**Kick-off: mini ducted quadcopter drone**

We sell radio-controlled toys through shops, and the range has no first drone for the living room. We want a palm-sized quadcopter with shrouded rotors and no camera. Its pilots are beginners who will hit furniture and ceilings in every session. Plan for 200,000 a year.

**Targets**
- Within 105 x 105 mm in plan and 40 mm high, to fit the range's box.
- At most 30 g ready to fly.
- On a fresh pack, full-throttle lift of at least 1.4 times its own weight, so that a beginner can catch a drop.
- It also carries 3 g that the player tapes on. No mount is wanted.
- Hover time 0.08 h, just under five minutes, without that load.
- It flies on after falls from 1.5 m onto a hard floor.
- No wall or flat hand coming from the side may touch a turning blade.
- 25 m range indoors, on the 2.4 GHz link of our transmitters.
- The pilot can tell nose from tail at 5 m.
- Players change packs with their fingers alone, and replace worn drive parts at home without soldering.

**What it must accept**

Our spare packs are single lithium-polymer cells of 3.7 V and 200 mAh, weighing 5.2 g. They are nominally 28 x 17 x 7.5 mm. Lengths run from 27 to 29 mm, widths up to 17.5 mm, and old packs swell by a tenth in thickness. The protection circuit opens at 8 A. A short lead leaves one end and carries a BT2.0 plug rated 9 A. Packs are charged outside the craft.

**Who makes it**

We have a toolroom, plastics and metal-forming shops and assembly lines. Nearby suppliers cover machining, casting, printing, foam, wire, electronics, motors and fasteners.

---

**What has to be lifted, and what hits the floor**

1. **Weight.** I aim at 24 g. Bought parts take 13.9 g: motors 4 x 1.85 = 7.4, pack 5.2, plugs and sockets 1.3. I estimate 11 g of mouldings and 1.6 g of board, screws and leads. That makes 26.5 g, so I size lift for 26.5 g bare and 29.5 g loaded.

2. **Crash.** A fall from 1.5 m brings 0.0265 x 9.81 x 1.5 = 0.39 J. Flight loads are tiny beside that: each rotor pulls about 0.1 N. Crashes therefore shape the structure.

**Four rotors that small motors can turn directly**

3. **Rotor size.** The propellers are 30.7 mm across on a 46 mm square. Rings that filled the 105 mm limit would take propellers of about 48 mm. At equal thrust, torque grows with diameter, so hover current would rise from 0.55 A to 0.55 x 48/30.7 = 0.86 A. The motor is rated 0.58 A. That route needs gears or heavier motors, and leaves no room for bumpers.

4. **Motor.** I take a brushed coreless motor, 6 x 15 mm. A brushless one would outlast it, but needs six switches per motor instead of one, on a board only 30.6 mm wide. Brushes wear, so each motor gets its own plug.

5. **Torque on each axis.**
   - The motor gives 0.3 mN m at 0.58 A. Hover needs about 0.3 x 0.55/0.58 = 0.28 mN m.
   - Full throttle takes 0.72 A, or 0.37 mN m, and on a charged cell 0.85 A, or 0.44 mN m. That is above the rating but well under the 1.0 mN m stall torque, and is for short bursts. The motor's maker must say how short, and firmware, not in the model yet, must enforce it.
   - There is no reducer. A collar on the rotor takes the upward pull to the lower bronze bush, at 0.10 N over 1.0 mm² = 0.1 MPa.

6. **Winding.** It is ordered at 2 ohm. One blocked motor on a charged cell would draw 4.2/2 = 2.1 A, over its 2 A plug; I estimate 1.9 A with the rest of the circuit's resistance, which has to be worked out. Four blocked at once pull the cell's voltage down further and draw at most about 7 A, under the pack's 8 A. Both margins are thin, so the order must set a least resistance, checked on delivery.

7. **Turning hands.** Diagonal propellers share a hand and the two diagonals turn opposite ways, so the torques cancel in hover. Speed differences alone steer the craft.

**One frame that takes the knocks**

8. **Frame.** Rings, bumpers, motor sockets, battery cradle and board posts are one polypropylene moulding. The alternative is a circuit board with arms out to the motors. Every knock would bend the board and strain its solder joints, and it would still need four guards. PP bends and recovers, and is lighter: a frame of about 7 g would weigh 7 x 1.05/0.90 = 8.2 g in ABS.

9. **Guarding the blades.** The blades turn between about 19 and 22.3 mm above the floor. The rings reach from 16 mm (17.8 mm in the bumper notches) up to 23 mm. The tip gap is about 1.5 mm. Hollow bumpers reach about 24 mm from each rotor axis at their shoulders, over 6 mm beyond the ring, and 21.5 mm between them.

10. **Air past the supports.** Each motor hangs on one 4.2 mm arm, which carries the leads, and two 2.2 mm struts. Together they cover 8.6 x 13 = 112 mm², about an eighth of the opening. Three arms of full width would cover nearly a fifth.

11. **Motor seats.** The 6.0 mm can enters from below, between three ribs on a 5.91 mm circle that crush to fit, up to a shoulder. A snap-on cup stops it backing out, guards the leads and serves as a landing foot.

**A pack that changes every five minutes**

12. **Place.** The pack slides in from the rear, under the board. On top it would also fit the height, but the cover would have to come off at every change.

13. **Fit.** The bay is 17.7 mm wide at its floor and 8.5 mm high. At 17.5 and 8.3 mm the widest pack would have no side play and a swollen one 0.05 mm to spare, and a frame moulded slightly small would squeeze a lithium pouch. The cradle's sides are 0.7 mm thick, like the rings, because 0.8 mm would bring them within 0.1 mm of the motor plugs. A foam pad in front presses the pack against a 2 mm barb. It is squeezed by 1.1 mm at 28 mm length, 2.1 mm at 29 and only 0.1 mm at 27.

14. **Catch.** The barb stands on a sprung tongue, 1.2 mm thick and 13.75 mm long from root to barb. Pressing it down 2 mm strains it by 3 x 1.2 x 2 / (2 x 13.75²) = 1.9%, which suits PP. The pack can lift 1 mm, so 1 mm of barb still holds it.

15. **Plug as switch.** The mating socket hangs on a pigtail under the tail, where fingers can pinch both halves. Notches in the frame, 0.1 mm narrower than its 1.3 mm leads, keep a pull off the solder joints.

**Board, radio and a visible tail**

16. **Board.** It is FR4, 0.8 mm thick, shaped to fit between the rings. It carries the controller, gyro, receiver and four low-side switches with shunts. A motor that draws stall current for 0.1 s stops all four. Motor plugs face down, so a motor swap leaves the canopy on.

17. **Antenna.** A quarter wave at 2.45 GHz is 300/2.45/4 = 31 mm, so a 31 mm wire lies under the plastic canopy. It runs only about 3 mm above the board, which may detune it, so its length must be matched on the finished board.

18. **Heading.** A blue canopy carries a dark grey spine with two tail fins. Paint would need masking and would scrape off. The canopy snaps over two pins and needs no screws.

**Making 200,000 a year**

- Frame: PP, injection moulded with a stepped parting and no slides. At an assumed 20 s a shot, one cavity needs 200,000 x 20/3600 = 1,111 hours.
- Motor cups and both hands of propeller: PP, injection moulded.
- Canopy: ABS, injection moulded, with one slide for each side tab.
- Spine: ABS, injection moulded, then heat-staked to the canopy.
- Board: four layers, placed and soldered.
- Bought: motors of two hands, pack, connectors, antenna wire, foam pad and four 1.4 x 4 screws.

**Assembly**

1. Push the foam pad into its stop.
2. Press in the motors from below, like hands on each diagonal.
3. Lay the leads along the arms and snap on the cups.
4. Lower the finished board onto its posts and drive four screws. Press the pigtail into its notches.
5. Push in the motor plugs from below.
6. Stake the spine to the canopy and snap both onto the frame.
7. Press on the propellers, supporting the motors from below.
8. Slide in the pack and plug it in.

To change a motor, pull off its propeller, plug and cup, slip its leads out of the clip under the arm, then grip the can below its socket and pull it down and out.

**Check against the brief**

- Size: met, 93 x 93 x 33 mm within 105 x 105 x 40.
- Mass: met by estimate, 26.5 g of the 30 allowed. This is 2.5 g over my own 24 g aim; weigh the first samples.
- Lift: to be tested. I estimate 41 g on a charged cell, 41/26.5 = 1.55 times the weight. At 3.7 V it falls to 35 g, or 1.3 times.
- 3 g load: to be tested. 35 g of lift covers 29.5 g, but hover current rises to about 0.61 A, just over the rating, and flight time falls to about 4.3 minutes. Unless the winding's heat at that current is worked out and proves harmless, the motor needs a higher rating. The load must be under 4.4 mm thick to go beneath the cradle.
- Hover time: to be tested. 0.08 h x 2.2 A = 176 mAh of the 200.
- Falls from 1.5 m: to be tested.
- Side contact: met all round, as the blades' 19 to 22.3 mm lie within the rings' 17.8 to 23 mm. The rotors stay open above and below, and the hubs stand 0.9 mm above the rings. A child's finger can reach a turning blade that way. This hazard stays open: unless a toy-safety assessment clears the blades, the rings need grilles above and below. The box and manual must also warn players to keep fingers, hair and eyes away from the rotors.
- Radio range: to be tested.
- Nose and tail at 5 m: to be tested.
- Pack change by hand, drive parts without solder: met by layout, with plugs, snaps and press fits throughout; the hand forces are to be tested.
- Packs: not shown yet. They fit by their sizes if the bay is moulded within 0.15 mm, which the toolroom has to confirm, and are to be tested. The smallest bay is then 17.7 - 0.15 = 17.55 mm wide for a pack of 17.5, and 8.5 - 0.15 = 8.35 mm high for a swollen one of 8.25. The shortest pack barely touches the foam, so the pad must be thicker. Each side of the cradle stands only 0.2 mm from the motor plugs, and its flared mouth only 0.06 mm from the rear two, so whether they still go in must be checked with that tolerance. The board's 0.075 mm of play on its pegs already uses up the 0.06 mm, so the flare must start further back.
- Volume: met for the mouldings. The busiest mould, with one cavity for cups at the same 20 s, runs 800,000 x 20/3600 = 4,444 of the year's 8,760 hours, in shifts. The pace of assembly is to be tested.

Two more trade-offs remain. The blades are 0.74 to 0.78 mm thick so that they fill reliably, which costs some lift. The canopy's snap prongs work near 2% strain, which would tire them if it came off often, but no change of pack, motor or propeller asks for that.

design.py (build123d, millimetres) builds the pieces and their assembly, and ends with product, the parts list, where each made piece names the folder of its shop programs. Its other words: bodies: what moves as one, the first standing still; joins: how the copies of a body hold; joints: a tree, each at 0 in the pose drawn; cables: drawn only; order: each copy with the way it comes from, and how far; show: about six seconds of the product at work; set: formed after fitting; yearly: how many are made in a year; spec: the ratings, loads, sizes and flows of such a product; drives: what moves each axis; tools: tool points with their payload; balances: it walks, flies, swims or balances. Part 1 of 2:

FILE: design.py
"""Mini ducted quadcopter. The nose points to -y; the craft's left is +x."""
import functools
import math

from build123d import *


# ---------------------------------------------------------------- rotors
PITCH = 46                                   # between neighbouring rotor axes
HALF = PITCH / 2
REACH = math.hypot(HALF, HALF)               # from the middle to a rotor axis
# name: side in x, side in y, hand seen from above (+1 anticlockwise), blade angle
ROTORS = {"front left": (1, -1, -1, 13), "front right": (-1, -1, 1, 13), "rear right": (-1, 1, -1, 72), "rear left": (1, 1, 1, 88)}
DRAFT = 1
LEAN = math.tan(math.radians(DRAFT))
WALL = 0.8                                   # of the frame and the cups

# ---------------------------------------------------------------- 615 coreless motor
MOTOR_D, MOTOR_L, MOTOR_Z = 6, 15, 2
MOTOR_TOP = MOTOR_Z + MOTOR_L
SHAFT_D, SHAFT_OUT = 0.8, 5
CAN_WALL, CAN_RIM = 0.25, 0.5
TUBE_R, TUBE_Z = (0.85, 1.05), 4.3
MAGNET_R, MAGNET_Z = 2.2, (4.6, 13.4)
BUSH_L, BUSH_PLAY = 1.3, 0.02
WINDING_R, WINDING_Z = (2.29, 2.65), (3, 14.2)   # the 2 ohm winding, of 0.1 mm wire
COMMUTATOR_R, COMMUTATOR_Z, SPIDER_T = 0.8, 1.3, 0.7
THRUST_R, END_PLAY = 0.7, 0.1                # a collar on the rotor's hub carries the propeller's pull to the lower bush
END_CAP_H, END_CAP_FLOOR = 2.2, 0.9
BRUSH = (0.2, 4.4, 0.5)

# ---------------------------------------------------------------- frame: guard ring, with angles from the outward diagonal
RING_TOP, RING_LOW = 23, 16                  # heights
RING_IN, RING_OUT = 16.95, 17.65             # radii at the top
RING_MID = (RING_IN + RING_OUT) / 2
HEM_KNEE, HEM_TILT = 10, 5                   # the lower edge dips toward the bumper
SEAM_ANGLE, TRIM_R = 115, 30                 # where the ring starts its turn; how far the trimming cuts reach
BLANK_LOW = 14.5                             # ring and bumper start here and are trimmed to the hem
APRON_TOP, APRON_FOOT, APRON_ANGLE = (17.6, 22.5), (24.4, 15.4), 27
LAND = 0.4                                   # upright edge round the bumper
# cheek: angle, groove radius, crest radius, crest above the apron, foot radius, bulge
CHEEK = [(APRON_ANGLE, 23.4, 23.7, 0, APRON_FOOT[0], 0), (34, 20.4, 20.85, 0.65, 23.85, 0.25), (41, 18.2, 18.9, 1.1, 23.2, 0.5),
         (51, 18, 18.7, 1.05, 22.3, 0.5), (61, 17.8, 18.3, 0.7, 21.35, 0.45), (71, 17.55, 17.85, 0.3, 20.5, 0.35), (81, 17.4, 17.55, 0.05, 19.75, 0.25),
         (91, 17.4, 17.5, 0, 19.1, 0.2), (101, 17.4, 17.5, 0, 18.45, 0.15), (113, 17.4, 17.5, 0, 17.95, 0.1)]
CREASE = 2                                   # the row at which the crease meets the rim
# hollow under the bumper: angle, height of its roof, outer radius at its foot
HOLLOW = [(0, 20.2, 24.4), (14, 20.2, 24.4), (28, 20.2, 24.25), (42, 20.5, 23.25), (56, 20.6, 21.85), (70, 19.6, 20.35), (84, 17.4, 19.15)]
HOLLOW_IN, HOLLOW_ROOF, HOLLOW_LOW = 17.9, (18, 18.6), 14
NOTCH_ANGLE, NOTCH_R, NOTCH_Z, NOTCH_RAMP = 20.5, 21.5, 17.8, 56
SHOULDER_R, SHOULDER_ANGLES, SHOULDER_ROUND = 24.6, (25, 36), 1.6
DIMPLE_ANGLES, DIMPLE_R, DIMPLE_BALL, DIMPLE_DEEP = (-13, -7, 7, 13), 19.45, 1.15, 0.28

# ---------------------------------------------------------------- frame: motor holder
STRUT_ANGLE, STRUT_W, ARM_W = 60, 2.2, 4.2
STRUT_LOW, ARM_LOW, RIDGE = 14.8, 14.2, 17.1   # heights
ARM_END, KNEE_TOP = 19, 19                   # an arm runs on under its ring into the cradle's rail, with a knee up the ring
CHANNEL_W, CHANNEL_TOP = 2.4, 15.7           # wire way under the arm
WINDOW_R, WINDOW_ROUND = 6.8, 0.7
BAND_L, BAND_H = 3, 0.15                     # a low band crosses the arm round its window
CLIP_W, CLIP_T, CLIP_GAP = 0.9, 0.7, 0.65    # wire clip under the window; a lead springs in past its tip
SOCKET_R, SOCKET_LOW, SOCKET_CAP = 3.8, 10.2, 0.75
SOCKET_BORE, SOCKET_MOUTH = MOTOR_D + 0.02, MOTOR_D + 0.32   # at the shoulder and at the open end
CRUSH_D, CRUSH_R = MOTOR_D - 0.09, 0.3       # three straight ribs press on the 6 mm can of a 615 motor
SOCKET_EYE = 2.8
LUG_R, LUG_W, LUG_Z = 5.9, 3.1, (14.8, RING_LOW)
LUG_SLOT_R, LUG_SLOT_W = 5.2, 1.7
LEAD_IN, SPOKE_START = 0.3, 2

# ---------------------------------------------------------------- frame: bridges, ribs and posts
SIDE_AXIS, SIDE_SWEEP, SIDE_FOOT = 43, 42, 18.5       # a side bridge is an arc about x = SIDE_AXIS
SIDE_BACK = [(15.95, 18.2), (15.85, 22.8), (15.25, 22.8), (15.2, 22.45), (12, 19.7)]
SIDE_BELLY = [(17, 18.2), (15.15, 18.2), (15.1, 20.85), (14.55, 20.85), (12.7, 19.2), (11, 19.2)]
END_Y, END_HORN, END_T, END_FOOT = (24, 28.1), (7.4, 30.6), 0.9, 18.1
OUTER_RIB_X, INNER_RIB_X, RIB_SPAN = 15.95, 14.15, 20
PIN_D, PIN_Z, PIN_TIP, PIN_ROUND = 1.25, 17.5, 20.5, 0.5   # low, so that the prongs of the canopy's tabs are long
PAD_X, PAD_SIZE = 17.2, 3
GUIDE_Y, GUIDE_X = 2.1, 17.8                 # two guides beside each pin lead the canopy's tab, and take knocks off its prongs
NUBS, NUB_D, NUB_H = [(9.1, -14), (-9.5, -33.4)], 1.3, 1.2   # a small round pad inside each front ring
BOARD_Z, BOARD_T = 19.5, 0.8
SIDE_SCREW, FRONT_SCREW, REAR_SCREW = (13.4, 0), (0, -16.3), (0, 21.3)
SCREWS = [SIDE_SCREW, (-SIDE_SCREW[0], 0), FRONT_SCREW, REAR_SCREW]
SCREW_D, SCREW_L, SCREW_HEAD = 1.4, 4, (2.7, 1.16)
BOSS_D, PILOT_D = 3, 1.1
PEGS, POST_D, PEG_D, PEG_H = [(4.7, 14), (-4.7, 14)], 2.2, 1, 1.3
POST_RIB, INNER_RIB_TOP = (4, 0.85, 2.5), 19.2
BOSS_TIE = 1.6                               # a web ties each side boss to the rib beside it
COMB_LOW, COMB_PINCH = 14.4, 0.1             # the rear boss's rib pinches the pigtail's leads in two notches

# ---------------------------------------------------------------- battery and its cradle
BATTERY, BATTERY_ROUND = (17, 28, 7.5), 1.2
BAY_FLOOR, BAY_ROOF, BAY_HALF = 5.6, 14.1, 8.85       # room for a pack 0.5 wider and swollen by a tenth, in a frame moulded 0.15 small
BAY_END, FLOOR_T = BATTERY[1] / 2, 1.2
RAIL_Z = (14.5, 17.5)
RAIL_T = 0.7                                 # of the cradle's sides, which leave room for the motor plugs
RAIL_IN = BAY_HALF + (RAIL_Z[0] - BAY_FLOOR) * LEAN
STRAP_Y, STRAP_W, STRAP_LEAD = (-8.5, -1.25, 6.5), 3, (1.3, 0.7)   # the lead-in on each strap's rear edge: long, deep
RUNNER_X = 5.5                               # the rear strap is parted for the tongue, and two runners join its halves to the middle one
MOUTH_L, MOUTH_FLARE = 2, 0.9                # the rear legs flare outward
ROOF_RIB_Y, ROOF_RIB_H = (-14.55, -5.6), 3
SKID_X, SKID_RISE = 4.2, 1.3
SKIDS = [(-16.9, -13.8, -11.6), (-6, -5.2, -3.6), (11.5, 14.5, 17)]   # under the roof: front end, start of the lead-in, rear end
FOAM, FOAM_SQUEEZE, FOAM_Z = (8, 4, 6), 1.1, 10.2     # it presses a pack 27 to 29 long against the barb, with about 2 N at 28
STOP_Y = -BAY_END - FOAM[1] + FOAM_SQUEEZE
STOP_LOW, STOP_DEEP, STOP_JAW = 7, (1.1, 2.3), 1.3   # two flanges stiffen it in front, and two jaws behind pinch the pad by 0.3 each
TONGUE_W, TONGUE_NECK = (7, 5), 8            # wide at the middle strap, narrow from that y on
BARB_H, BARB_LAND, BARB_LEAD = 2, 0.8, 4.2   # its square face stands 1 higher than the pack can lift; a fingertip on the ramp frees the pack
CATCH_TIP = BAY_END + BARB_LAND + BARB_LEAD

# ---------------------------------------------------------------- motor cup
CUP_TOP, CUP_R, CUP_SLEEVE = 11.5, 4.7, 3.92
CUP_BORE, CUP_WAIST, CUP_SOLE, CUP_FLARE = 3.05, 3.75, 2.3, 8.5
CUP_RIB_TOP = 7                              # three ribs grip the can, so that the cup doesn't buzz
CUP_LEDGE, CUP_SLOT, CUP_WINDOW, CUP_SILL = 2.4, 1.7, 2.4, 3.5
HOOK_W, HOOK_T, HOOK_OUT, HOOK_BARB, HOOK_HEAD = 1.35, 0.75, 5.15, 0.45, 1.4
HOOK_ANGLES, HOOK_Z = (0, 120, 240), LUG_Z[1] + 0.1
HOOK_SLOPE = 25                              # of the barbs' holding faces: a firm pull takes the cup off
HOOK_TIP_Z = HOOK_Z + HOOK_BARB * math.tan(math.radians(HOOK_SLOPE))
HOOK_BACK = SOCKET_R + 0.8                   # leaves a hook room to spring inward

# ---------------------------------------------------------------- propeller
PROP_R, PROP_Z = 15.35, 18.9
HUB_R, HUB_BAND, HUB_DOME, HUB_FLAT = 3.5, 3, 2, 0.9
HUB_BOSS_R, HUB_BOSS_LOW, HUB_ROOF = 1.2, -0.7, (4, 3.1)
HUB_BORE, HUB_GRIP = SHAFT_D + 0.06, SHAFT_D - 0.08   # three flats press on the 0.8 mm motor shaft and yield into the room between them
HUB_VENT, HUB_SEAT = 0.6, MOTOR_TOP + SHAFT_OUT - PROP_Z   # the bore narrows to a seat for the shaft's end
TRAILING, TIP_ROUND = -1.1, 1.2
BLADE_PITCH, BLADE_STEEPEST = 28, 27         # mm a turn, which loads the motor to its greatest power at full throttle; degrees at the root
BLADE_Z = 1.7                                # the middle of a blade's chord above the hub's rim
BLADE = [(2, 2.75, 0.78), (4.5, 4.15, 0.78), (7, 4.7, 0.78), (10, 4.45, 0.76), (12.7, 3.75, 0.75), (15.5, 2.55, 0.74)]
BLADE_EDGE, CAMBER = 0.22, 0.05
# a round nose and a fine tail: share of the chord from the trailing edge, share of the swell between the edges
AEROFOIL = [(0, 0), (0.1, 0.47), (0.22, 0.85), (0.38, 1), (0.6, 1), (0.8, 1), (0.92, 0.85), (0.97, 0.5), (1, 0)]

# ---------------------------------------------------------------- canopy
SHELL = 1
SEAT_Z = 27.8
WING_X, WING_Y, NOSE_Y, TAIL_Y = 18.2, 2.75, -31.5, 28.6
FRONT_EDGE = [(3.3, -30.5), (4.1, -26.6), (5, -22.1), (5.9, -17.6), (7.1, -14.4), (9, -11.4), (12.2, -8.25), (WING_X, -WING_Y)]
REAR_EDGE = [(WING_X, WING_Y), (13.4, 7.15), (10.25, 10.2), (7.8, 13.3), (6.25, 16.4), (5.45, 19.5), (4.9, 23.4), (4.15, TAIL_Y)]
SKIRT_DRAFT, NOSE_ROUND = 2.5, 0.4
WING_BALL, WING_CROWN = 90, 25.9
HULL = {22.5: [(0, -34.5), (4.8, -31), (6.4, -24), (8, -16), (10, -8), (11, 0), (11, 15), (9, 32)],
        25: [(0, -29.3), (2.9, -27.3), (4.5, -22.3), (6, -15.8), (8.1, -8), (9.2, 0), (8.8, 15), (7, 32)],
        26.6: [(0, -21.5), (1.5, -20.3), (2.6, -17.3), (3.7, -13), (4.9, -7), (5.8, 0), (5.7, 15), (4, 32)]}
COCKPIT = {24.6: [(0, -27.5), (2.3, -25.8), (4.2, -21), (6, -14), (7.3, -6), (8.05, 3), (8.1, 15), (7.3, 33)],
           SEAT_Z: [(0, -19.6), (1.4, -18.5), (2.35, -15.5), (3.3, -11), (4.4, -5), (5.25, 3), (5.3, 15), (4.2, 33)]}
VENT_FIELD, VENT_FIELD_DEEP = [(9.7, 2.9), (13.3, -0.4), (13.3, -3.9), (12, -6.4), (9.7, -8.3)], 0.12
VENT_FIRST, VENT_PITCH, VENT_SLANT, VENT_R, VENT_DEEP = (10.4, 1.1), 1.65, -42, 0.45, 0.32
VENT_LENGTHS = (2.9, 3, 2.9, 2.3, 1.2)
SCOOP_AT, SCOOP_SLANT, SCOOP_R, SCOOP_L, SCOOP_DEEP = (14.8, -3.5), -84, 1.2, 16, 0.3
PROW_W, PROW_OUT = 2.4, 0.3                  # the crease down the cockpit's nose
TAB_W, TAB_T, TAB_R, COLLAR_D, COLLAR_X, PIN_HOLE = 4, 1.15, 1.6, 2.7, 19, 1.35
# each tab is a fork, whose two prongs give a third of a millimetre each as it is pressed down over its pin
FORK_SLIT, FORK_TOP, FORK_THROAT, FORK_MOUTH, FORK_LOW = 1.2, 22.8, 0.6, 1.8, 15.6

# ---------------------------------------------------------------- spine
# y, half width, height of its side, half width of its back, height of its back
SPINE_NOSE = (-17, 1.35, 0.45, 0.8, 0.9)
SPINE = [(-10.9, 2.65, 0.9, 1.1, 2.2), (-5, 3.85, 1.1, 1.5, 2.7), (2, 4.7, 1.2, 1.9, 2.85), (9, 4.9, 1.25, 2.1, 2.85),
         (16, 4.8, 1.25, 2.1, 2.6), (22.5, 4.45, 1.15, 2.1, 2.1), (29.2, 3.75, 0.9, 2.1, 1.4)]
KEEL_AXIS, KEEL = 1.3, [(-10, 0.7), (-4, 1.75), (3, 2.2), (11, 2.25), (16.5, 2.05), (19, 1.45), (20, 0.6)]   # y, radius
FIN_ROOT, FIN_ROOT_T = ((4.1, 10), (3.1, 31)), (1.15, 1.7)
FIN_TIP, FIN_TIP_T, FIN_H = ((3.55, 24.8), (3.35, 28.2)), 0.95, 5.2
SPINE_ROUND, SPINE_NOSE_ROUND = 0.7, 0.8
GATE_Y, GATE_BALL, GATE_DEEP = 9.3, 0.8, 0.25
STAKE_Y, STAKE_D, STAKE_HOLE, STAKE_HEAD = (-3, 14), 1.3, 1.45, (2.3, 0.6)

# ---------------------------------------------------------------- board and plugs
BOARD_EDGE = [(1.6, -18.3), (15.3, -4.6), (15.3, 4.6), (8.4, 11.5), (6.3, 15.5), (4.3, 19), (4.3, 23.3)]
BOARD_HOLE, PEG_HOLE = 1.6, 1.15
# Molex Micro-Latch 53253 socket and 51065 plug, 2 mm pitch
MINI_PITCH, MINI_HOLE, MINI_PIN, MINI_BODY, MINI_OFFSET, MINI_WELL, MINI_MATED = 2, 0.8, 0.5, (6, 3.65, 5.3), 0.325, (4.8, 2.6, 4), 7
MINI_AT = (12.05, 4.75)
# BT2.0 pair with 1 mm pins: the plug on the battery's lead, the socket on the board's pigtail, whose leads leave it upward
POWER_PITCH, POWER_PIN, POWER_BODY, POWER_NOSE, POWER_KEY = 2, 1, (6.2, 3.6), (4.8, 4, 2.4), 0.7
POWER_PLUG_L, POWER_SOCKET_L, POWER_EXIT = 5, 6, 5
POWER_AT = (0, 26, 7)                        # where the two meet: clear below the rings, so that fingers pinch both
GRIP_GROOVE, GRIP_PITCH = (0.6, 0.6), 1.4
PIGTAIL_AT, PIGTAIL_HOLE = (2.3, 17), 1.15
BATTERY_LEAD_AT = (2.2, 10.8)                # x and z at which the leads leave the pack
ANTENNA_AT, ANTENNA_D, ANTENNA_HOLE, ANTENNA_RISE, ANTENNA_RUN, ANTENNA_BEND = (-1.6, -13.2), 0.6, 0.7, 4, 27, 2
PLUG_GRIP, KEY_W = 0.04, 1.2
MOTOR_WIRE, POWER_WIRE, POWER_BEND = 0.8, 1.3, 4
PIGTAIL_Z = BOARD_Z - POWER_BEND
LEAD_BEND, LEAD_CLIMB, LEAD_LEVEL, LEAD_DROP = 2.4, 5, 9.5, 14.5   # a motor lead: its bend; from the motor's axis, where it climbs, leaves the channel and clears the arm


# ================================================================ shared shapes
ON_TOP, HANGING = (Align.CENTER, Align.CENTER, Align.MIN), (Align.CENTER, Align.CENTER, Align.MAX)


def radial(angle, origin=(0, 0, 0)):
    """The upright plane at that angle: its x is the radius, its y the height."""
    a = math.radians(angle)
    return Plane(origin, x_dir=(math.cos(a), math.sin(a), 0), z_dir=(math.sin(a), -math.cos(a), 0))


def polar(radius, angle):
    return radius * math.cos(math.radians(angle)), radius * math.sin(math.radians(angle))


def outline(plane, points):
    """A closed polygon on that plane."""
    return Face(Wire.make_polygon([plane.from_local_coords(p) for p in points]))


def both_sides(half):
    """A half outline (x > 0) completed by its mirror image."""
    return [*half, *((-x, y) for x, y in reversed(half) if x)]


def turned(points):
    """A solid of revolution about z through (radius, height) points."""
    with BuildPart() as part:
        revolve(outline(Plane.XZ, points), Axis.Z)
    return part.part


def at_rotors():
    """The four rotor axes, each with its x along the outward diagonal."""
    return PolarLocations(REACH, 4, 45)


# ================================================================ frame
def apron_z(radius):
    (r0, z0), (r1, z1) = APRON_TOP, APRON_FOOT
    return z0 + (z1 - z0) * (radius - r0) / (r1 - r0)


def hem_z(x):
    return RING_LOW - max(x - HEM_KNEE, 0) * math.tan(math.radians(HEM_TILT))


def cheek_section(angle, groove, crest, rise, foot, bulge):
    plane = radial(angle)
    top = Vector(crest, apron_z(crest) + rise)
    low = Vector(foot, hem_z(polar(foot, angle)[0]) + LAND if bulge else APRON_FOOT[1])
    belly = (top + low) / 2 + (low - top).normalized().rotate(Axis.Z, 90) * 2 * bulge
    corners = [low, (foot, BLANK_LOW), (RING_MID, BLANK_LOW), (RING_MID, apron_z(RING_MID)), (groove, apron_z(groove)), top]
    corners = [plane.from_local_coords(p) for p in corners]
    flank = Edge.make_bezier(corners[-1], plane.from_local_coords(belly), corners[0])
    return Face(Wire([*(Edge.make_line(a, b) for a, b in zip(corners, corners[1:])), flank]))


def bumper_hollow(grow=0.0):
    """The room under a bumper; grow carries it into the walls."""
    rows = [(-angle, roof, foot) for angle, roof, foot in HOLLOW[:0:-1]] + HOLLOW
    rows = [(angle * (1 + grow / 25), roof + grow, foot + grow) for angle, roof, foot in rows]
    with BuildPart() as hollow:
        loft([outline(radial(angle), [(HOLLOW_IN - grow, HOLLOW_LOW), (HOLLOW_ROOF[0] - grow, roof), (HOLLOW_ROOF[1] + grow / 2, roof), (foot, HOLLOW_LOW)])
              for angle, roof, foot in rows])
    return hollow.part


def bumper_notch():
    """What is cut from below between a bumper's shoulders."""
    run = (NOTCH_Z - HOLLOW_LOW) / math.tan(math.radians(NOTCH_RAMP))
    across = Plane((*polar(RING_IN - 3, NOTCH_ANGLE), 0), x_dir=(*polar(1, NOTCH_ANGLE + 90), 0), z_dir=(*polar(1, NOTCH_ANGLE), 0))
    with BuildPart() as notch:
        extrude(outline(across, [(-NOTCH_R / 2, HOLLOW_LOW), (run, HOLLOW_LOW), (0, NOTCH_Z), (-NOTCH_R / 2, NOTCH_Z)]), TRIM_R - RING_IN, dir=across.z_dir)
        mirror(about=Plane.XZ)
    return notch.part


def bumper_bite():
    """What is cut in plan between the shoulders: an arc, and two flanks that round off into the shoulders."""
    corner = Vector(polar(NOTCH_R, NOTCH_ANGLE))
    shoulder, beyond = (Vector(polar(SHOULDER_R, angle)) for angle in SHOULDER_ANGLES)
    with BuildPart() as bite:
        with BuildSketch(Plane.XY.offset(HOLLOW_LOW)) as plan:
            with BuildLine():
                RadiusArc((NOTCH_R, 0), corner, -NOTCH_R)
                Polyline(corner, shoulder, beyond, (TRIM_R, beyond.Y), (TRIM_R, 0), (NOTCH_R, 0))
            make_face()
            fillet([v for v in plan.vertices() if min((Vector(v.X, v.Y) - p).length for p in (corner, shoulder)) < 0.01], SHOULDER_ROUND)
            mirror(about=Plane.XZ)
        extrude(amount=RING_TOP - HOLLOW_LOW)
    return bite.part


@functools.cache
def guard():
    """A guard ring with its bumper."""
    spread = (RING_TOP - BLANK_LOW) * LEAN
    slope = math.atan2(APRON_TOP[1] - APRON_FOOT[1], APRON_FOOT[0] - APRON_TOP[0])
    lift = DIMPLE_BALL - DIMPLE_DEEP
    with BuildPart() as part:
        # apron, and a cheek on each side of it
        revolve(outline(radial(-APRON_ANGLE), [(RING_MID, BLANK_LOW), (RING_MID, apron_z(RING_MID)), APRON_FOOT, (APRON_FOOT[0], BLANK_LOW)]), Axis.Z, 2 * APRON_ANGLE)
        for rows in (CHEEK[:CREASE + 1], CHEEK[CREASE:]):
            cheek = loft([cheek_section(*row) for row in rows], mode=Mode.PRIVATE)
            add(cheek)
            mirror(cheek, Plane.XZ)
        # ring
        revolve(outline(radial(SEAM_ANGLE), [(RING_IN, RING_TOP), (RING_OUT, RING_TOP), (RING_OUT + spread, BLANK_LOW), (RING_IN - spread, BLANK_LOW)]), Axis.Z)
        # lower edge, hollow and notch
        extrude(outline(Plane.XZ, [(-TRIM_R, RING_LOW), (HEM_KNEE, RING_LOW), (TRIM_R, hem_z(TRIM_R)), (TRIM_R, 0), (-TRIM_R, 0)]), TRIM_R, both=True, mode=Mode.SUBTRACT)
        add(bumper_hollow(), mode=Mode.SUBTRACT)
        add(bumper_notch(), mode=Mode.SUBTRACT)
        add(bumper_bite(), mode=Mode.SUBTRACT)
        # dimples
        with Locations([(*polar(DIMPLE_R + lift * math.sin(slope), a), apron_z(DIMPLE_R) + lift * math.cos(slope)) for a in DIMPLE_ANGLES]):
            Sphere(DIMPLE_BALL, mode=Mode.SUBTRACT)
    return part.part


def gable(width, low):
    """Across an arm or a strut: a roof above the parting, drafted sides below it."""
    return both_sides([(width / 2 - (RING_LOW - low) * 2 * LEAN, low), (width / 2, RING_LOW), (0, RIDGE)])


def arm_window(low):
    """The window in an arm, carried down to that height."""
    with BuildPart() as window:
        with BuildSketch(Plane.XY.offset(low)):
            with Locations((-WINDOW_R, 0)):
                RectangleRounded(CHANNEL_W, CHANNEL_W, WINDOW_ROUND)
        extrude(amount=RIDGE + 1 - low)
    return window.part


def crush_rib(tip, foot):
    """A straight round rib, pointed at the end where the can enters."""
    full = tip + math.copysign(2 * LEAD_IN, foot - tip)
    return turned([(0, tip), (CRUSH_R, full), (CRUSH_R, foot), (0, foot)])


def lug():
    """An eye for one of the cup's hooks; its slot flares downward as a lead-in."""
    plan = lambda z, reach, width: outline(Plane.XY.offset(z), [(SPOKE_START, -width / 2), (reach, -width / 2), (reach, width / 2), (SPOKE_START, width / 2)])
    with BuildPart() as eye:
        loft([plan(LUG_Z[0], LUG_R - 0.04, LUG_W - 0.08), plan(LUG_Z[1], LUG_R, LUG_W)], ruled=True)
        loft([plan(LUG_Z[0], LUG_SLOT_R + 0.1, LUG_SLOT_W + 0.1), plan(LUG_Z[1], LUG_SLOT_R, LUG_SLOT_W)], ruled=True, mode=Mode.SUBTRACT)
    return eye.part


@functools.cache
def motor_holder():
    """A motor socket with its arm, two struts and three lugs."""
    start, top = SPOKE_START, MOTOR_TOP + SOCKET_CAP
    with BuildPart() as part:
        for angle in (STRUT_ANGLE, -STRUT_ANGLE):
            extrude(outline(radial(angle + 90).offset(start), gable(STRUT_W, STRUT_LOW)), RING_OUT - start, dir=(*polar(1, angle), 0))
        extrude(outline(Plane.YZ.offset(-start), gable(ARM_W, ARM_LOW)), ARM_END - start, dir=(-1, 0, 0))
        band = [(y, z + BAND_H) for y, z in both_sides([(ARM_W / 2, RING_LOW - BAND_H), (ARM_W / 2, RING_LOW), (0, RIDGE)])]
        extrude(outline(Plane.YZ.offset(-WINDOW_R), band), BAND_L / 2, both=True)
        extrude(outline(Plane.YZ, both_sides([(CHANNEL_W / 2 - 0.02, ARM_LOW), (CHANNEL_W / 2 - 0.1, CHANNEL_TOP)])), ARM_END, dir=(-1, 0, 0), mode=Mode.SUBTRACT)
        loft([outline(Plane.XY.offset(z), [(-RING_MID, -half), (-RING_MID, half), (-reach, half), (-reach, -half)])
              for z, reach, half in ((RING_LOW, ARM_END, WALL * 0.7), (KNEE_TOP, RING_OUT + 0.5, WALL * 0.6))], ruled=True)
        add(arm_window(ARM_LOW), mode=Mode.SUBTRACT)
        # wire clip
        with Locations((-WINDOW_R, ARM_W / 2 - 0.1, ARM_LOW)):
            Box(CLIP_W, (ARM_W + CHANNEL_W) / 2 - 0.1 - CLIP_GAP, CLIP_T, align=(Align.CENTER, Align.MAX, Align.MAX))
        # lugs for the cup's hooks
        with PolarLocations(0, len(HOOK_ANGLES)):
            add(lug())
        # socket, open below, with a shoulder for the can
        add(turned([(0, SOCKET_LOW), (SOCKET_R - (RING_LOW - SOCKET_LOW) * LEAN * 1.2, SOCKET_LOW), (SOCKET_R, RING_LOW), (SOCKET_R - 0.05, top - LEAD_IN), (SOCKET_R - LEAD_IN, top), (0, top)]))
        add(turned([(0, SOCKET_LOW), (SOCKET_MOUTH / 2 + LEAD_IN / 3, SOCKET_LOW), (SOCKET_MOUTH / 2, SOCKET_LOW + LEAD_IN), (SOCKET_BORE / 2, MOTOR_TOP),
                    (SOCKET_EYE / 2, MOTOR_TOP), (SOCKET_EYE / 2, top), (0, top)]), mode=Mode.SUBTRACT)
        with PolarLocations(CRUSH_D / 2 + CRUSH_R, 3, STRUT_ANGLE):
            add(crush_rib(SOCKET_LOW + LEAD_IN, MOTOR_TOP))
    return part.part


def ring_cores(radius, taper=0.0):
    """A cone on each rotor axis, to trim what lies between the rings."""
    low, high = SOCKET_LOW, RING_TOP + 1
    cone = turned([(0, low), (radius + (low - RING_LOW) * taper, low), (radius + (high - RING_LOW) * taper, high), (0, high)])
    with BuildPart() as cones:
        with at_rotors():
            add(cone)
    return cones.part


@functools.cache
def bridges(hollow=True):
    """Two side bridges and two end bridges, each on two feet that run down the rings."""
    start = radial(180 - SIDE_SWEEP, (SIDE_AXIS, 0, 0))
    axis, spread = Axis((SIDE_AXIS, 0, 0), (0, 0, 1)), (RING_TOP - RING_LOW) * LEAN * 1.5
    with BuildPart() as side_room:
        revolve(outline(start, [*SIDE_BELLY, (SIDE_BELLY[-1][0], BLANK_LOW), (SIDE_BELLY[0][0], BLANK_LOW)]), axis, 2 * SIDE_SWEEP)
        add(ring_cores(SIDE_FOOT, LEAN), mode=Mode.SUBTRACT)
    with BuildPart() as end_room:
        with Locations((0, HALF, RING_TOP - END_T)):
            Box(2 * END_HORN[0], END_HORN[1] + 1 - HALF, RING_TOP - BLANK_LOW, align=(Align.CENTER, Align.MIN, Align.MAX))
        add(ring_cores(END_FOOT, LEAN), mode=Mode.SUBTRACT)
    with BuildPart() as part:
        revolve(outline(start, [*SIDE_BACK, (SIDE_BACK[-1][0] - spread / 2, RING_LOW), (SIDE_BACK[0][0] + spread / 2, RING_LOW)]), axis, 2 * SIDE_SWEEP)
        for z, more in ((RING_LOW, spread), (RING_TOP, 0)):
            with BuildSketch(Plane.XY.offset(z)):
                with BuildLine():
                    x, y = END_HORN[0], END_HORN[1] + more
                    Polyline((x, y), (x, END_Y[0] - more), (-x, END_Y[0] - more), (-x, y))
                    ThreePointArc((-x, y), (0, END_Y[1] + more), (x, y))
                make_face()
        loft(ruled=True)
        add(ring_cores(RING_MID), mode=Mode.SUBTRACT)
        if hollow:
            add([side_room.part, end_room.part], mode=Mode.SUBTRACT)
        add(part.part.rotate(Axis.Z, 180))
    return part.part


def rib(x, top, low=RING_LOW, span=RIB_SPAN):
    """A rib along y, from ring to ring, drafted both ways from the parting."""
    half, spread = WALL / 2, (top - RING_LOW) * LEAN / 2
    foot = [(half + spread - (RING_LOW - low) * LEAN, low)] if low < RING_LOW else []
    with BuildPart() as part:
        extrude(outline(Plane.XZ, [(x + u, z) for u, z in both_sides([*foot, (half + spread, RING_LOW), (half - spread, top)])]), span / 2, both=True)
    return part.part


def bay_section(inset, floor):
    """Across the battery bay, from its floor up to the rails; inset 0 is the inside of the straps."""
    x = RAIL_IN + inset
    return both_sides([(x - (RAIL_Z[0] - floor) * LEAN, floor), (x, RAIL_Z[0])])


def catch():
    """A tongue in the bay's floor, with a square barb behind the battery and a ramp that leads the battery in."""
    low, root, (wide, narrow) = BAY_FLOOR - FLOOR_T, STRAP_Y[1] + STRAP_W / 2, TONGUE_W
    top = BAY_FLOOR + BARB_H
    with BuildPart() as tongue:
        extrude(outline(Plane.YZ, [(STRAP_Y[1], low), (CATCH_TIP, low), (CATCH_TIP, low + WALL), (BAY_END + BARB_LAND, top), (BAY_END, top),
                                   (BAY_END, BAY_FLOOR), (STRAP_Y[1], BAY_FLOOR)]), wide, both=True)
        fillet(tongue.edges().filter_by(Axis.X).group_by(Axis.Z)[-1], LEAD_IN)
        for z, more in ((low, 0), (top, -(top - low) * LEAN)):
            with BuildSketch(Plane.XY.offset(z)) as plan:
                Polygon(*both_sides([(wide / 2 + more, STRAP_Y[1]), (wide / 2 + more, root), (narrow / 2 + more, TONGUE_NECK), (narrow / 2 + more, CATCH_TIP)]), align=None)
                fillet(plan.vertices().group_by(Axis.Y)[-1], 1)
        loft(ruled=True, mode=Mode.INTERSECT)
    return tongue.part


def front_stop():
    """An H in section; it hangs from the front boss's rib and holds the foam pad."""
    def plan(z, deep, slim):
        x, back, front = SKID_X + WALL / 2 - slim, STOP_Y - slim, STOP_Y - WALL - 0.1 + slim
        flange = x - WALL - 0.1 + 2 * slim
        return outline(Plane.XY.offset(z), both_sides([(flange, back), (flange, back + STOP_JAW), (x, back + STOP_JAW), (x, STOP_Y - deep), (flange, STOP_Y - deep), (flange, front)]))
    with BuildPart() as stop:
        loft([plan(STOP_LOW, STOP_DEEP[0], (RING_LOW - STOP_LOW) * LEAN * 0.6), plan(RING_LOW, STOP_DEEP[1], 0)], ruled=True)
    return stop.part


def flare_section(z):
    """Across the flare behind a rear leg, which thickens up to the parting."""
    more = (z - BAY_FLOOR) * LEAN * 0.6
    inner, outer, mouth = RAIL_IN + 0.02 - more, RAIL_IN + RAIL_T + 2 * more, STRAP_Y[-1] + STRAP_W / 2
    front, rear = mouth - 0.1 - more, mouth + MOUTH_L + more
    return outline(Plane.XY.offset(z), [(inner, front), (outer, front), (outer + MOUTH_FLARE, rear), (inner + MOUTH_FLARE, rear)])


def skids():
    """Three short ribs along one side of the roof, each with a lead-in behind."""
    top = BAY_ROOF + ROOF_RIB_H
    with BuildPart() as part:
        for front, knee, rear in SKIDS:
            extrude(outline(Plane.YZ.offset(SKID_X), [(front, BAY_ROOF), (knee, BAY_ROOF), (rear, BAY_ROOF + SKID_RISE), (rear, top), (front, top)]), WALL, both=True)
        add(rib(SKID_X, top, BAY_ROOF, PITCH), mode=Mode.INTERSECT)
    return part.part


@functools.cache
def cradle():
    """Straps under two rails, with a flared mouth; ribs and skids as a roof; a stop in front and a sprung catch behind."""
    low = BAY_FLOOR - FLOOR_T
    spread = (RAIL_Z[0] - low) * LEAN
    (lead, deep), mouth = STRAP_LEAD, STRAP_Y[-1] + STRAP_W / 2
    with BuildPart() as part:
        for y in STRAP_Y:
            loft([outline(Plane.XY.offset(z), both_sides([(x, y - w), (x, y + w)]))
                  for z, x, w in ((low, RAIL_IN + RAIL_T - spread, STRAP_W / 2), (RAIL_Z[0], RAIL_IN + RAIL_T, STRAP_W / 2 + spread))], ruled=True)
        extrude(outline(Plane.XZ, bay_section(0, BAY_FLOOR)), BAY_END, both=True, mode=Mode.SUBTRACT)
        with Locations((0, STRAP_Y[-1], low)):
            Box(2 * RUNNER_X, 2 * STRAP_W, FLOOR_T, align=ON_TOP, mode=Mode.SUBTRACT)
        # runner, flare, rail and skids of one side
        with Locations((RUNNER_X, STRAP_Y[1], low)):
            Box(BAY_HALF - 0.1 - RUNNER_X, STRAP_Y[-1] - STRAP_Y[1], FLOOR_T, align=(Align.MIN,) * 3)
        loft([flare_section(z) for z in (BAY_FLOOR, RING_LOW)], ruled=True)
        with Locations((RAIL_IN + RAIL_T / 2, 0, RAIL_Z[0])):
            Box(RAIL_T, 2 * BAY_END, RAIL_Z[1] - RAIL_Z[0], align=ON_TOP)
        add(skids())
        mirror(about=Plane.YZ)
        for y in (y + STRAP_W / 2 for y in STRAP_Y):
            extrude(outline(Plane.YZ, [(y - lead, BAY_FLOOR), (y + 0.1, BAY_FLOOR - deep), (y + 0.1, BAY_FLOOR)]), BAY_HALF - 0.1 if y > mouth - 1 or y < -STRAP_W else RUNNER_X, both=True, mode=Mode.SUBTRACT)
        with Locations([(0, y, BAY_ROOF) for y in ROOF_RIB_Y]):
            Box(2 * (RAIL_IN + RAIL_T), WALL, ROOF_RIB_H, align=ON_TOP)
        add([catch(), front_stop()])
    return part.part


def post(diameter):
    return turned([(0, RING_LOW), (diameter / 2 + (BOARD_Z - RING_LOW) * LEAN, RING_LOW), (diameter / 2, BOARD_Z), (0, BOARD_Z)])


def comb():
    """The rib under the rear boss, with a notch for each lead of the pigtail."""
    with BuildPart() as part:
        add(rib(REAR_SCREW[1], INNER_RIB_TOP, COMB_LOW).rotate(Axis.Z, 90))
        with BuildSketch(Plane.XZ.offset(-REAR_SCREW[1])):
            with Locations([(side * PIGTAIL_AT[0], PIGTAIL_Z - POWER_WIRE + COMB_PINCH) for side in (1, -1)]):
                SlotCenterToCenter(2 * POWER_WIRE - COMB_PINCH, POWER_WIRE - COMB_PINCH, rotation=90)
        extrude(amount=WALL, both=True, mode=Mode.SUBTRACT)
    return part.part


@functools.cache
def deck():
    """All that lies between the rings: ribs, canopy pins, cradle and the board's posts."""
    peg_top, spread = BOARD_Z + PEG_H, (RING_TOP - RING_LOW) * LEAN * 0.6
    with BuildPart() as part:
        with BuildSketch(Plane.YZ.offset(PAD_X)):
            with Locations((0, PIN_Z)):
                Circle(PIN_D / 2)
        extrude(amount=PIN_TIP - PAD_X)
        fillet(part.faces().sort_by(Axis.X)[-1].edges(), PIN_ROUND)
        add([rib(OUTER_RIB_X, RING_TOP), rib(INNER_RIB_X, INNER_RIB_TOP)])
        with Locations((OUTER_RIB_X, 0, PIN_Z)):
            Box(PAD_X - OUTER_RIB_X, 2 * GUIDE_Y, PAD_SIZE, align=(Align.MIN, Align.CENTER, Align.CENTER))
        for side in (1, -1):
            loft([outline(Plane.XY.offset(z), [(x, side * y) for x in (OUTER_RIB_X, GUIDE_X + more) for y in (GUIDE_Y - more, GUIDE_Y + WALL - 0.1 + more)[::1 if x > OUTER_RIB_X else -1]])
                  for z, more in ((RING_LOW, spread), (RING_TOP, 0))], ruled=True)
        with BuildSketch(Plane.XY.offset(RING_LOW)):
            with Locations(PEGS[0]):
                Rectangle(*POST_RIB[:2], align=(Align.MIN, Align.CENTER))
        extrude(amount=POST_RIB[2], taper=DRAFT)
        with Locations((*SIDE_SCREW, RING_LOW)):
            Box(OUTER_RIB_X - SIDE_SCREW[0], BOSS_TIE, INNER_RIB_TOP - RING_LOW, align=(Align.MIN, Align.CENTER, Align.MIN))
        mirror(about=Plane.YZ)
        add([cradle(), comb()])
        add(rib(STOP_Y - WALL / 2, INNER_RIB_TOP).rotate(Axis.Z, 90))
        with Locations(SCREWS):
            add(post(BOSS_D))
            add(turned([(0, RING_LOW), (PILOT_D / 2, RING_LOW), (PILOT_D / 2, BOARD_Z - LEAD_IN), (SCREW_D / 2, BOARD_Z), (0, BOARD_Z)]), mode=Mode.SUBTRACT)
        with Locations(PEGS):
            add(post(POST_D))
            add(turned([(0, BOARD_Z), (PEG_D / 2, BOARD_Z), (PEG_D / 2, peg_top - LEAD_IN), (PEG_D / 4, peg_top), (0, peg_top)]))
        add(ring_cores(RING_MID), mode=Mode.SUBTRACT)
    return part.part


@functools.cache
def make_frame():
    with BuildPart() as frame:
        with Locations(Location((HALF, HALF, 0), (0, 0, 45))):
            add([guard(), motor_holder()])
        mirror(about=Plane.YZ)
        mirror(about=Plane.XZ)
        add(deck())
        add(bridges())
        with Locations([(*nub, RING_LOW) for nub in NUBS]):
            Cone(NUB_D / 2, NUB_D / 2 - 0.1, NUB_H, align=ON_TOP)
    return frame.part


# ================================================================ motor cup
def hook_section():
    head = HOOK_OUT + HOOK_BARB
    return [(CUP_R - HOOK_T, CUP_TOP), (CUP_R, CUP_TOP), (HOOK_OUT, HOOK_Z), (head, HOOK_TIP_Z), (head, HOOK_TIP_Z + 0.25),
            (HOOK_OUT - 0.1, HOOK_Z + HOOK_HEAD), (HOOK_BACK, HOOK_Z + HOOK_HEAD)]


def cup_slot():
    """The way out for the motor's leads, toward the arm."""
    with BuildPart() as slot:
        extrude(outline(Plane.YZ, both_sides([(CUP_SLOT / 2, WALL), (CUP_SLOT / 2 + CUP_TOP * LEAN, CUP_TOP)])), CUP_R + 1, dir=(-1, 0, 0))
    return slot.part


def cup_windows():
    """Two windows that show and cool the can; they run up inside the sleeve, so that the mould needs no slide."""
    section = both_sides([(CUP_WINDOW / 2, CUP_SILL), (CUP_WINDOW / 2 + (SOCKET_LOW - CUP_SILL) * 2 * LEAN, SOCKET_LOW)])
    shut_off = turned([(0, CUP_SILL), (CUP_WAIST + 0.06, CUP_SILL), (CUP_SLEEVE - 0.05, SOCKET_LOW), (0, SOCKET_LOW)])
    with BuildPart() as windows:
        for angle in (STRUT_ANGLE, -STRUT_ANGLE):
            extrude(outline(radial(angle + 90).offset(SPOKE_START), section), CUP_R - SPOKE_START, dir=(*polar(1, angle), 0))
        add(shut_off, mode=Mode.INTERSECT)
    return windows.part


def cup_room():
    bore_top = CUP_BORE + (SOCKET_LOW - MOTOR_Z) * LEAN * 0.8
    return turned([(0, WALL), (CUP_LEDGE - 0.4, WALL), (CUP_LEDGE, MOTOR_Z), (CUP_BORE, MOTOR_Z), (bore_top, SOCKET_LOW - LEAD_IN), (bore_top + LEAD_IN / 2, SOCKET_LOW),
                   (CUP_SLEEVE - 0.05, SOCKET_LOW), (CUP_SLEEVE, CUP_TOP - LEAD_IN), (CUP_R - HOOK_T, CUP_TOP), (0, CUP_TOP)])


def make_motor_cup():
    openings = [cup_room(), cup_slot(), cup_windows()]
    with BuildPart() as cup:
        with BuildSketch(Plane.XZ):
            with BuildLine():
                Line((0, 0), (CUP_SOLE - 0.6, 0))
                RadiusArc((CUP_SOLE - 0.6, 0), (CUP_WAIST, MOTOR_Z + 0.2), -CUP_SOLE)
                Polyline((CUP_WAIST, MOTOR_Z + 0.2), (CUP_WAIST + 0.1, CUP_FLARE), (CUP_R - 0.04, SOCKET_LOW - 0.3), (CUP_R, CUP_TOP), (0, CUP_TOP), (0, 0))
            make_face()
        revolve(axis=Axis.Z)
        for opening in openings:
            add(opening, mode=Mode.SUBTRACT)
        span = math.degrees(HOOK_W / HOOK_OUT)
        for angle in HOOK_ANGLES:
            revolve(outline(radial(angle - span / 2), hook_section()), Axis.Z, span)
        with PolarLocations(CRUSH_D / 2 + CRUSH_R, len(HOOK_ANGLES)):
            add(crush_rib(CUP_RIB_TOP, MOTOR_Z))
    return cup.part


# ================================================================ propeller
def blade_line(radius, lead, thickness, offset, past=0.05):
    """Along a blade's section from its trailing edge; offset is +1 for its back, -1 for its face and 0 for its mean line."""
    slope = min(BLADE_PITCH / (math.tau * radius), math.tan(math.radians(BLADE_STEEPEST)))
    chord, points = lead - TRAILING, []
    for share, swell in AEROFOIL:
        along = (share - 0.5) * (chord + 2 * past)
        mean = BLADE_Z + along * slope + CAMBER * chord * (1 - (2 * along / chord) ** 2)
        high = (BLADE_EDGE + swell * (thickness - BLADE_EDGE)) * math.hypot(1, slope)
        points.append(Vector(radius, (lead + TRAILING) / 2 + along, mean + offset * high / 2))
    return points


def blade_curve(points):
    return Edge.make_spline(points, parameters=[share for share, _ in AEROFOIL])


def blade_section(row):
    back, face = blade_line(*row, 1), blade_line(*row, -1)
    return Face(Wire([blade_curve(back), Edge.make_line(back[-1], face[-1]), blade_curve(face), Edge.make_line(face[0], back[0])]))


def hub_room():
    """The hollow of the hub, open below."""
    inner = HUB_R - WALL + 0.05
    return turned([(HUB_BOSS_R, HUB_BOSS_LOW), (inner, HUB_BOSS_LOW), (inner - 0.07, HUB_ROOF[1]), (HUB_BOSS_R + 0.6, HUB_ROOF[0] - 0.15), (HUB_BOSS_R + 0.08, HUB_ROOF[0])])


@functools.cache
def propeller():
    """Four blades that turn anticlockwise, seen from above."""
    with BuildPart() as blade:
        loft([blade_section(row) for row in BLADE])
        with BuildSketch() as plan:
            with BuildLine():
                edge = Spline([(r, lead) for r, lead, *_ in BLADE])
                Polyline(edge @ 1, (BLADE[-1][0], TRAILING), (BLADE[0][0], TRAILING), edge @ 0)
            make_face()
            Circle(PROP_R, mode=Mode.INTERSECT)
            fillet([v for v in plan.vertices() if v.X > PROP_R - 1 and abs(v.Y) > 0.5], TIP_ROUND)
        extrude(amount=HUB_BAND + 1, both=True, mode=Mode.INTERSECT)
    top, bore = HUB_BAND + HUB_DOME, hub_bore()
    with BuildPart() as prop:
        with BuildSketch(radial(-35)):
            with BuildLine():
                Polyline((HUB_FLAT, top), (0, top), (0, HUB_BOSS_LOW), (HUB_BOSS_R, HUB_BOSS_LOW), (HUB_BOSS_R + 0.3, 0), (HUB_R, 0), (HUB_R, HUB_BAND))
                Bezier((HUB_R, HUB_BAND), (HUB_R, top - 0.8), (HUB_R - 1.2, top - 0.2), (HUB_FLAT, top))
            make_face()
        revolve(axis=Axis.Z)
        with PolarLocations(0, 4):
            add(blade.part)
        add(hub_room(), mode=Mode.SUBTRACT)
        add(bore, mode=Mode.SUBTRACT)
    return prop.part


def hub_bore():
    top, r, vent, mouth = HUB_BAND + HUB_DOME, HUB_BORE / 2, HUB_VENT / 2, HUB_BORE / 2 + 0.2
    round_bore = turned([(0, HUB_BOSS_LOW), (mouth, HUB_BOSS_LOW), (r, HUB_BOSS_LOW + LEAD_IN), (r, HUB_SEAT - r + vent), (vent, HUB_SEAT), (vent, top), (0, top)])
    with BuildPart() as bore:
        for z, flat in ((HUB_BOSS_LOW, mouth + 0.1), (HUB_BOSS_LOW + 1.5 * LEAD_IN, HUB_GRIP / 2), (top, HUB_GRIP / 2)):
            with BuildSketch(Plane.XY.offset(z)):
                RegularPolygon(flat, 3, major_radius=False)
        loft(ruled=True)
        add(round_bore, mode=Mode.INTERSECT)
    return bore.part


def make_propeller_ccw():
    with BuildPart() as prop:
        add(propeller())
    return prop.part


def make_propeller_cw():
    with BuildPart() as prop:
        mirror(propeller(), Plane.XZ)
    return prop.part


# ================================================================ canopy
def moved_in(points, inset):
    """A line of points that runs anticlockwise, moved inward."""
    ends = [points[0], *points, points[-1]]
    ways = [(Vector(b) - Vector(a)).normalized() for a, b in zip(ends, ends[2:])]
    return [Vector(p) + way.rotate(Axis.Z, 90) * inset for p, way in zip(points, ways)]


def contour(half, z, inset):
    """A U round the nose, closed behind the tail."""
    points = [p + (0, 0, z) for p in moved_in([*((-x, y) for x, y in half[:0:-1]), *half], inset)]
    steps = [math.dist(a, b) ** 0.8 for a, b in zip(HULL[25], HULL[25][1:])]
    run = [sum(steps[:k]) for k in range(len(half))]
    return Face(Wire([Edge.make_spline(points, parameters=[*(-s for s in run[:0:-1]), *run]), Edge.make_line(points[-1], points[0])]))


def canopy_plan(z, inset):
    """The canopy's outline at that height."""
    front, rear = moved_in(FRONT_EDGE, inset), moved_in(REAR_EDGE, inset)
    front[0] = Vector(FRONT_EDGE[0][0] - inset * 0.85, FRONT_EDGE[0][1] + inset * 0.75)
    front[-1], rear[0] = (Vector(WING_X - inset, side * (WING_Y - inset * 0.43)) for side in (-1, 1))
    rear[-1] = Vector(REAR_EDGE[-1][0] - inset * 0.87, TAIL_Y - inset)
    front, rear = ([p + (0, 0, z) for p in line] for line in (front, rear))
    flip = lambda line: [Vector(-p.X, p.Y, z) for p in reversed(line)]
    lines = [front, rear, flip(rear), flip(front)]
    edges = [Edge.make_three_point_arc(lines[-1][-1], (0, NOSE_Y + inset, z), front[0]), Edge.make_spline(front, parameters=list(range(len(front))))]
    for before, line in zip(lines, lines[1:]):
        edges += [Edge.make_line(before[-1], line[0]), Edge.make_spline(line, parameters=list(range(len(line))))]
    return Face(Wire(edges))


def wing_dome(sunk):
    """The ball of which the wings are a part, sunk by so much."""
    radius, centre = WING_BALL - sunk, WING_CROWN - WING_BALL
    low = RING_TOP - 1.5
    with BuildPart() as dome:
        with BuildSketch(radial(90)):
            with BuildLine():
                rim = (math.sqrt(radius ** 2 - (low - centre) ** 2), low)
                RadiusArc((0, centre + radius), rim, radius)
                Polyline(rim, (0, low), (0, centre + radius))
            make_face()
        revolve(axis=Axis.Z)
    return dome.part


def on_wing(point, slant, radius, deep):
    """For a round cutter that sinks so deep into the wing there: its z runs along the wing at that slant."""
    up = Vector(point[0], point[1], math.sqrt(WING_BALL ** 2 - math.hypot(point[0], point[1]) ** 2)).normalized()
    centre = Vector(0, 0, WING_CROWN - WING_BALL) + up * (WING_BALL + radius - deep)
    return Plane(centre, x_dir=up, z_dir=Vector(polar(1, slant + 90)).cross(up))

def wing_relief():
    """The vent field, its five grooves and the scoop, on both wings."""
    field_floor = wing_dome(VENT_FIELD_DEEP)
    with BuildPart() as relief:
        with BuildSketch(Plane.XY.offset(RING_TOP)) as plan:
            Polygon(*VENT_FIELD[::-1], align=None)
            fillet(plan.vertices(), 0.4)
        extrude(amount=SEAT_Z - RING_TOP)
        add(field_floor, mode=Mode.SUBTRACT)
        for k, length in enumerate(VENT_LENGTHS):
            x, y = polar(length / 2, VENT_SLANT)
            groove = turned([(0, -length / 2 - VENT_R), (VENT_R, -length / 2), (VENT_R, length / 2), (0, length / 2 + VENT_R)])
            with Locations(on_wing((VENT_FIRST[0] + x, VENT_FIRST[1] + y - k * VENT_PITCH), VENT_SLANT, VENT_R, VENT_DEEP)):
                add(groove)
        with Locations(on_wing(SCOOP_AT, SCOOP_SLANT, SCOOP_R, SCOOP_DEEP)):
            Cylinder(SCOOP_R, SCOOP_L)
        mirror(about=Plane.YZ)
    return relief.part


@functools.cache
def canopy_body(wall):
    """Wings, hull and cockpit inside the outline: the outside at wall 0, else the room under it."""
    inset, drop = 0.72 * wall, 0.9 * wall
    taper = math.tan(math.radians(SKIRT_DRAFT))
    low, high = RING_TOP - bool(wall), SEAT_Z + 1
    wings = wing_dome(wall)
    relief = None if wall else wing_relief()
    with BuildPart() as body:
        add(wings)
        if relief:
            add(relief, mode=Mode.SUBTRACT)
        loft([contour(half, z - drop, inset) for z, half in HULL.items()])
        loft([contour(half, z - wall, inset) for z, half in COCKPIT.items()], ruled=True)
        if not wall:
            loft([outline(Plane.XY.offset(z), both_sides([(0, half[0][1] - PROW_OUT), (PROW_W / 2, half[0][1] + PROW_W / 2)])) for z, half in COCKPIT.items()], ruled=True)
        loft([canopy_plan(z, wall + (z - RING_TOP) * taper) for z in (low, high)], ruled=True, mode=Mode.INTERSECT)
        if not wall:
            skirt = [f for f in body.faces() if f.bounding_box().min.Z < RING_TOP + 0.01 < f.bounding_box().max.Z]
            brow = [e for f in skirt for e in f.edges() if e.bounding_box().min.Z > RING_TOP + 0.01 and e.center().Y < FRONT_EDGE[4][1]]
            fillet(brow, NOSE_ROUND)
    return body.part


def fork_gap():
    """What lies between a tab's prongs: the slit, the eye for the pin, the throat under it and the mouth that leads the pin in."""
    throat = PIN_Z - math.sqrt(PIN_HOLE ** 2 - FORK_THROAT ** 2) / 2
    slit, eye_top = FORK_SLIT / 2, PIN_Z + math.sqrt(PIN_HOLE ** 2 - FORK_SLIT ** 2) / 2
    with BuildPart() as gap:
        with BuildSketch(Plane.YZ.offset(WING_X - SHELL - LEAD_IN)):
            with BuildLine():
                Polyline((0, FORK_LOW), (FORK_MOUTH / 2, FORK_LOW), (FORK_THROAT / 2, throat - 0.15), (FORK_THROAT / 2, throat))
                ThreePointArc((FORK_THROAT / 2, throat), (PIN_HOLE / 2, PIN_Z), (slit, eye_top))
                Line((slit, eye_top), (slit, FORK_TOP - slit))
                RadiusArc((slit, FORK_TOP - slit), (0, FORK_TOP), -slit)
                mirror(about=Plane.YZ)
            make_face()
        extrude(amount=COLLAR_X - WING_X + SHELL + LEAD_IN)
    return gap.part


def canopy_tabs():
    """A forked tab under each wing, with a half collar on each side of its pin."""
    inner, gap = WING_X - SHELL, fork_gap()
    with BuildPart() as tabs:
        extrude(outline(Plane.YZ.offset(inner), both_sides([(TAB_R - 0.25, FORK_LOW), (TAB_R, PIN_Z - 0.5), (TAB_W / 2, RING_TOP)])), TAB_T, dir=(1, 0, 0))
        extrude(outline(Plane.XZ, [(inner, RING_TOP), (inner + 0.06, FORK_LOW + 0.8), (inner + 0.5, FORK_LOW), (inner, FORK_LOW)]), TAB_W, both=True, mode=Mode.SUBTRACT)
        with BuildSketch(Plane.YZ.offset(WING_X)):
            with Locations((0, PIN_Z)):
                Circle(COLLAR_D / 2)
        extrude(amount=COLLAR_X - WING_X)
        add(gap, mode=Mode.SUBTRACT)
        mirror(about=Plane.YZ)
    return tabs.part


def stake_holes():
    with BuildPart() as holes:
        with Locations([(0, y, SEAT_Z - SHELL / 2) for y in STAKE_Y]):
            Cylinder(STAKE_HOLE / 2, SHELL)
    return holes.part


@functools.cache
def make_canopy():
    outside, room, tabs, holes = canopy_body(0), canopy_body(SHELL), canopy_tabs(), stake_holes()
    with BuildPart() as canopy:
        add(outside)
        add(room, mode=Mode.SUBTRACT)
        add(tabs)
        add(holes, mode=Mode.SUBTRACT)
    return canopy.part


# ================================================================ spine; z = 0 is its seat
def spine_section(y, half, side, back, top, wall=0.0):
    points = [(half - wall + 0.04 * bool(wall), -bool(wall)), (half - wall - 0.12, side - wall * 0.75), (back - wall * 0.3, top - wall)]
    section = outline(Plane.XZ.offset(-y), both_sides(points))
    return section if wall else section.fillet_2d(SPINE_ROUND, [v for v in section.vertices() if v.Z > 0.1])


@functools.cache
def spine_body(wall):
    """The outside at wall 0, else the room under it."""
    rows = [*SPINE[:-1], (SPINE[-1][0] - wall * 1.2, *SPINE[-1][1:])]
    nose = [(a + b) / 2 for a, b in zip(SPINE_NOSE, SPINE[0])] if wall else SPINE_NOSE
    keel = [(y, r - wall) for y, r in (KEEL[1:-1] if wall else KEEL)]
    with BuildPart() as body:
        loft([spine_section(*row, wall) for row in rows])
        loft([spine_section(*nose, wall), spine_section(*rows[0], wall)], ruled=True)
        with BuildSketch(Plane.XY.offset(KEEL_AXIS)):
            with BuildLine():
                back = Spline([(r, y) for y, r in keel])
                Polyline(back @ 1, (0, keel[-1][0]), (0, keel[0][0]), back @ 0)
            make_face()
        revolve(axis=Axis((0, 0, KEEL_AXIS), (0, -1, 0)), revolution_arc=180)
        if not wall:
            (root_front, root_rear), (tip_front, tip_rear) = FIN_ROOT, FIN_TIP
            plans = [(0, root_front, FIN_ROOT_T[0], root_rear, FIN_ROOT_T[1]), (FIN_H, tip_front, FIN_TIP_T, tip_rear, FIN_TIP_T)]
            for side in (1, -1):
                loft([outline(Plane.XY.offset(z), [(side * (a[0] - s / 2), a[1]), (side * (a[0] + s / 2), a[1]), (side * (b[0] + t / 2), b[1] - t), (side * (b[0] + t * 0.4), b[1]),
                                                  (side * (b[0] - t * 0.05), b[1]), (side * (b[0] - t / 2), b[1] - t)]) for z, a, s, b, t in plans], ruled=True)
            with BuildSketch():
                with Locations((0, SPINE_NOSE[0])):
                    Rectangle(2 * SPINE[0][1], 2 * SPINE_NOSE_ROUND)
                with BuildSketch(mode=Mode.SUBTRACT) as nose_plan:
                    Polygon(*both_sides([(SPINE_NOSE[1] + 0.05, SPINE_NOSE[0] + 0.02), (SPINE[0][1] + 0.05, SPINE[0][0])]), align=None)
                    fillet(nose_plan.vertices().group_by(Axis.Y)[0], SPINE_NOSE_ROUND)
            extrude(amount=FIN_H, mode=Mode.SUBTRACT)
            with Locations((0, GATE_Y, KEEL_AXIS + KEEL[3][1] + GATE_BALL - GATE_DEEP)):
                Sphere(GATE_BALL, rotation=(90, 0, 0), mode=Mode.SUBTRACT)
    return body.part


def stakes(staked):
    """Two pegs that pass through the canopy: with their heads, or straight as they are moulded."""
    r, (head_d, head_h) = STAKE_D / 2, STAKE_HEAD
    rim, crown = head_d / 2, head_d / 2 - 0.4
    spare = head_h * (rim ** 2 + rim * crown + crown ** 2) / (3 * r ** 2)
    end = [(rim, -SHELL), (crown, -SHELL - head_h), (0, -SHELL - head_h)] if staked else [(r, -SHELL - spare), (0, -SHELL - spare)]
    peg = turned([(0, KEEL_AXIS + 1.5), (r + 0.2, KEEL_AXIS + 1.5), (r + 0.15, 0), (r, 0), (r, -SHELL), *end])
    with BuildPart() as pegs:
        with Locations([(0, y, 0) for y in STAKE_Y]):
            add(peg)
    return pegs.part


def make_spine(staked=True):
    outside, room, pegs = spine_body(0), spine_body(SHELL), stakes(staked)
    with BuildPart() as spine:
        add(outside)
        add(room, mode=Mode.SUBTRACT)
        add(pegs)
    return spine.part
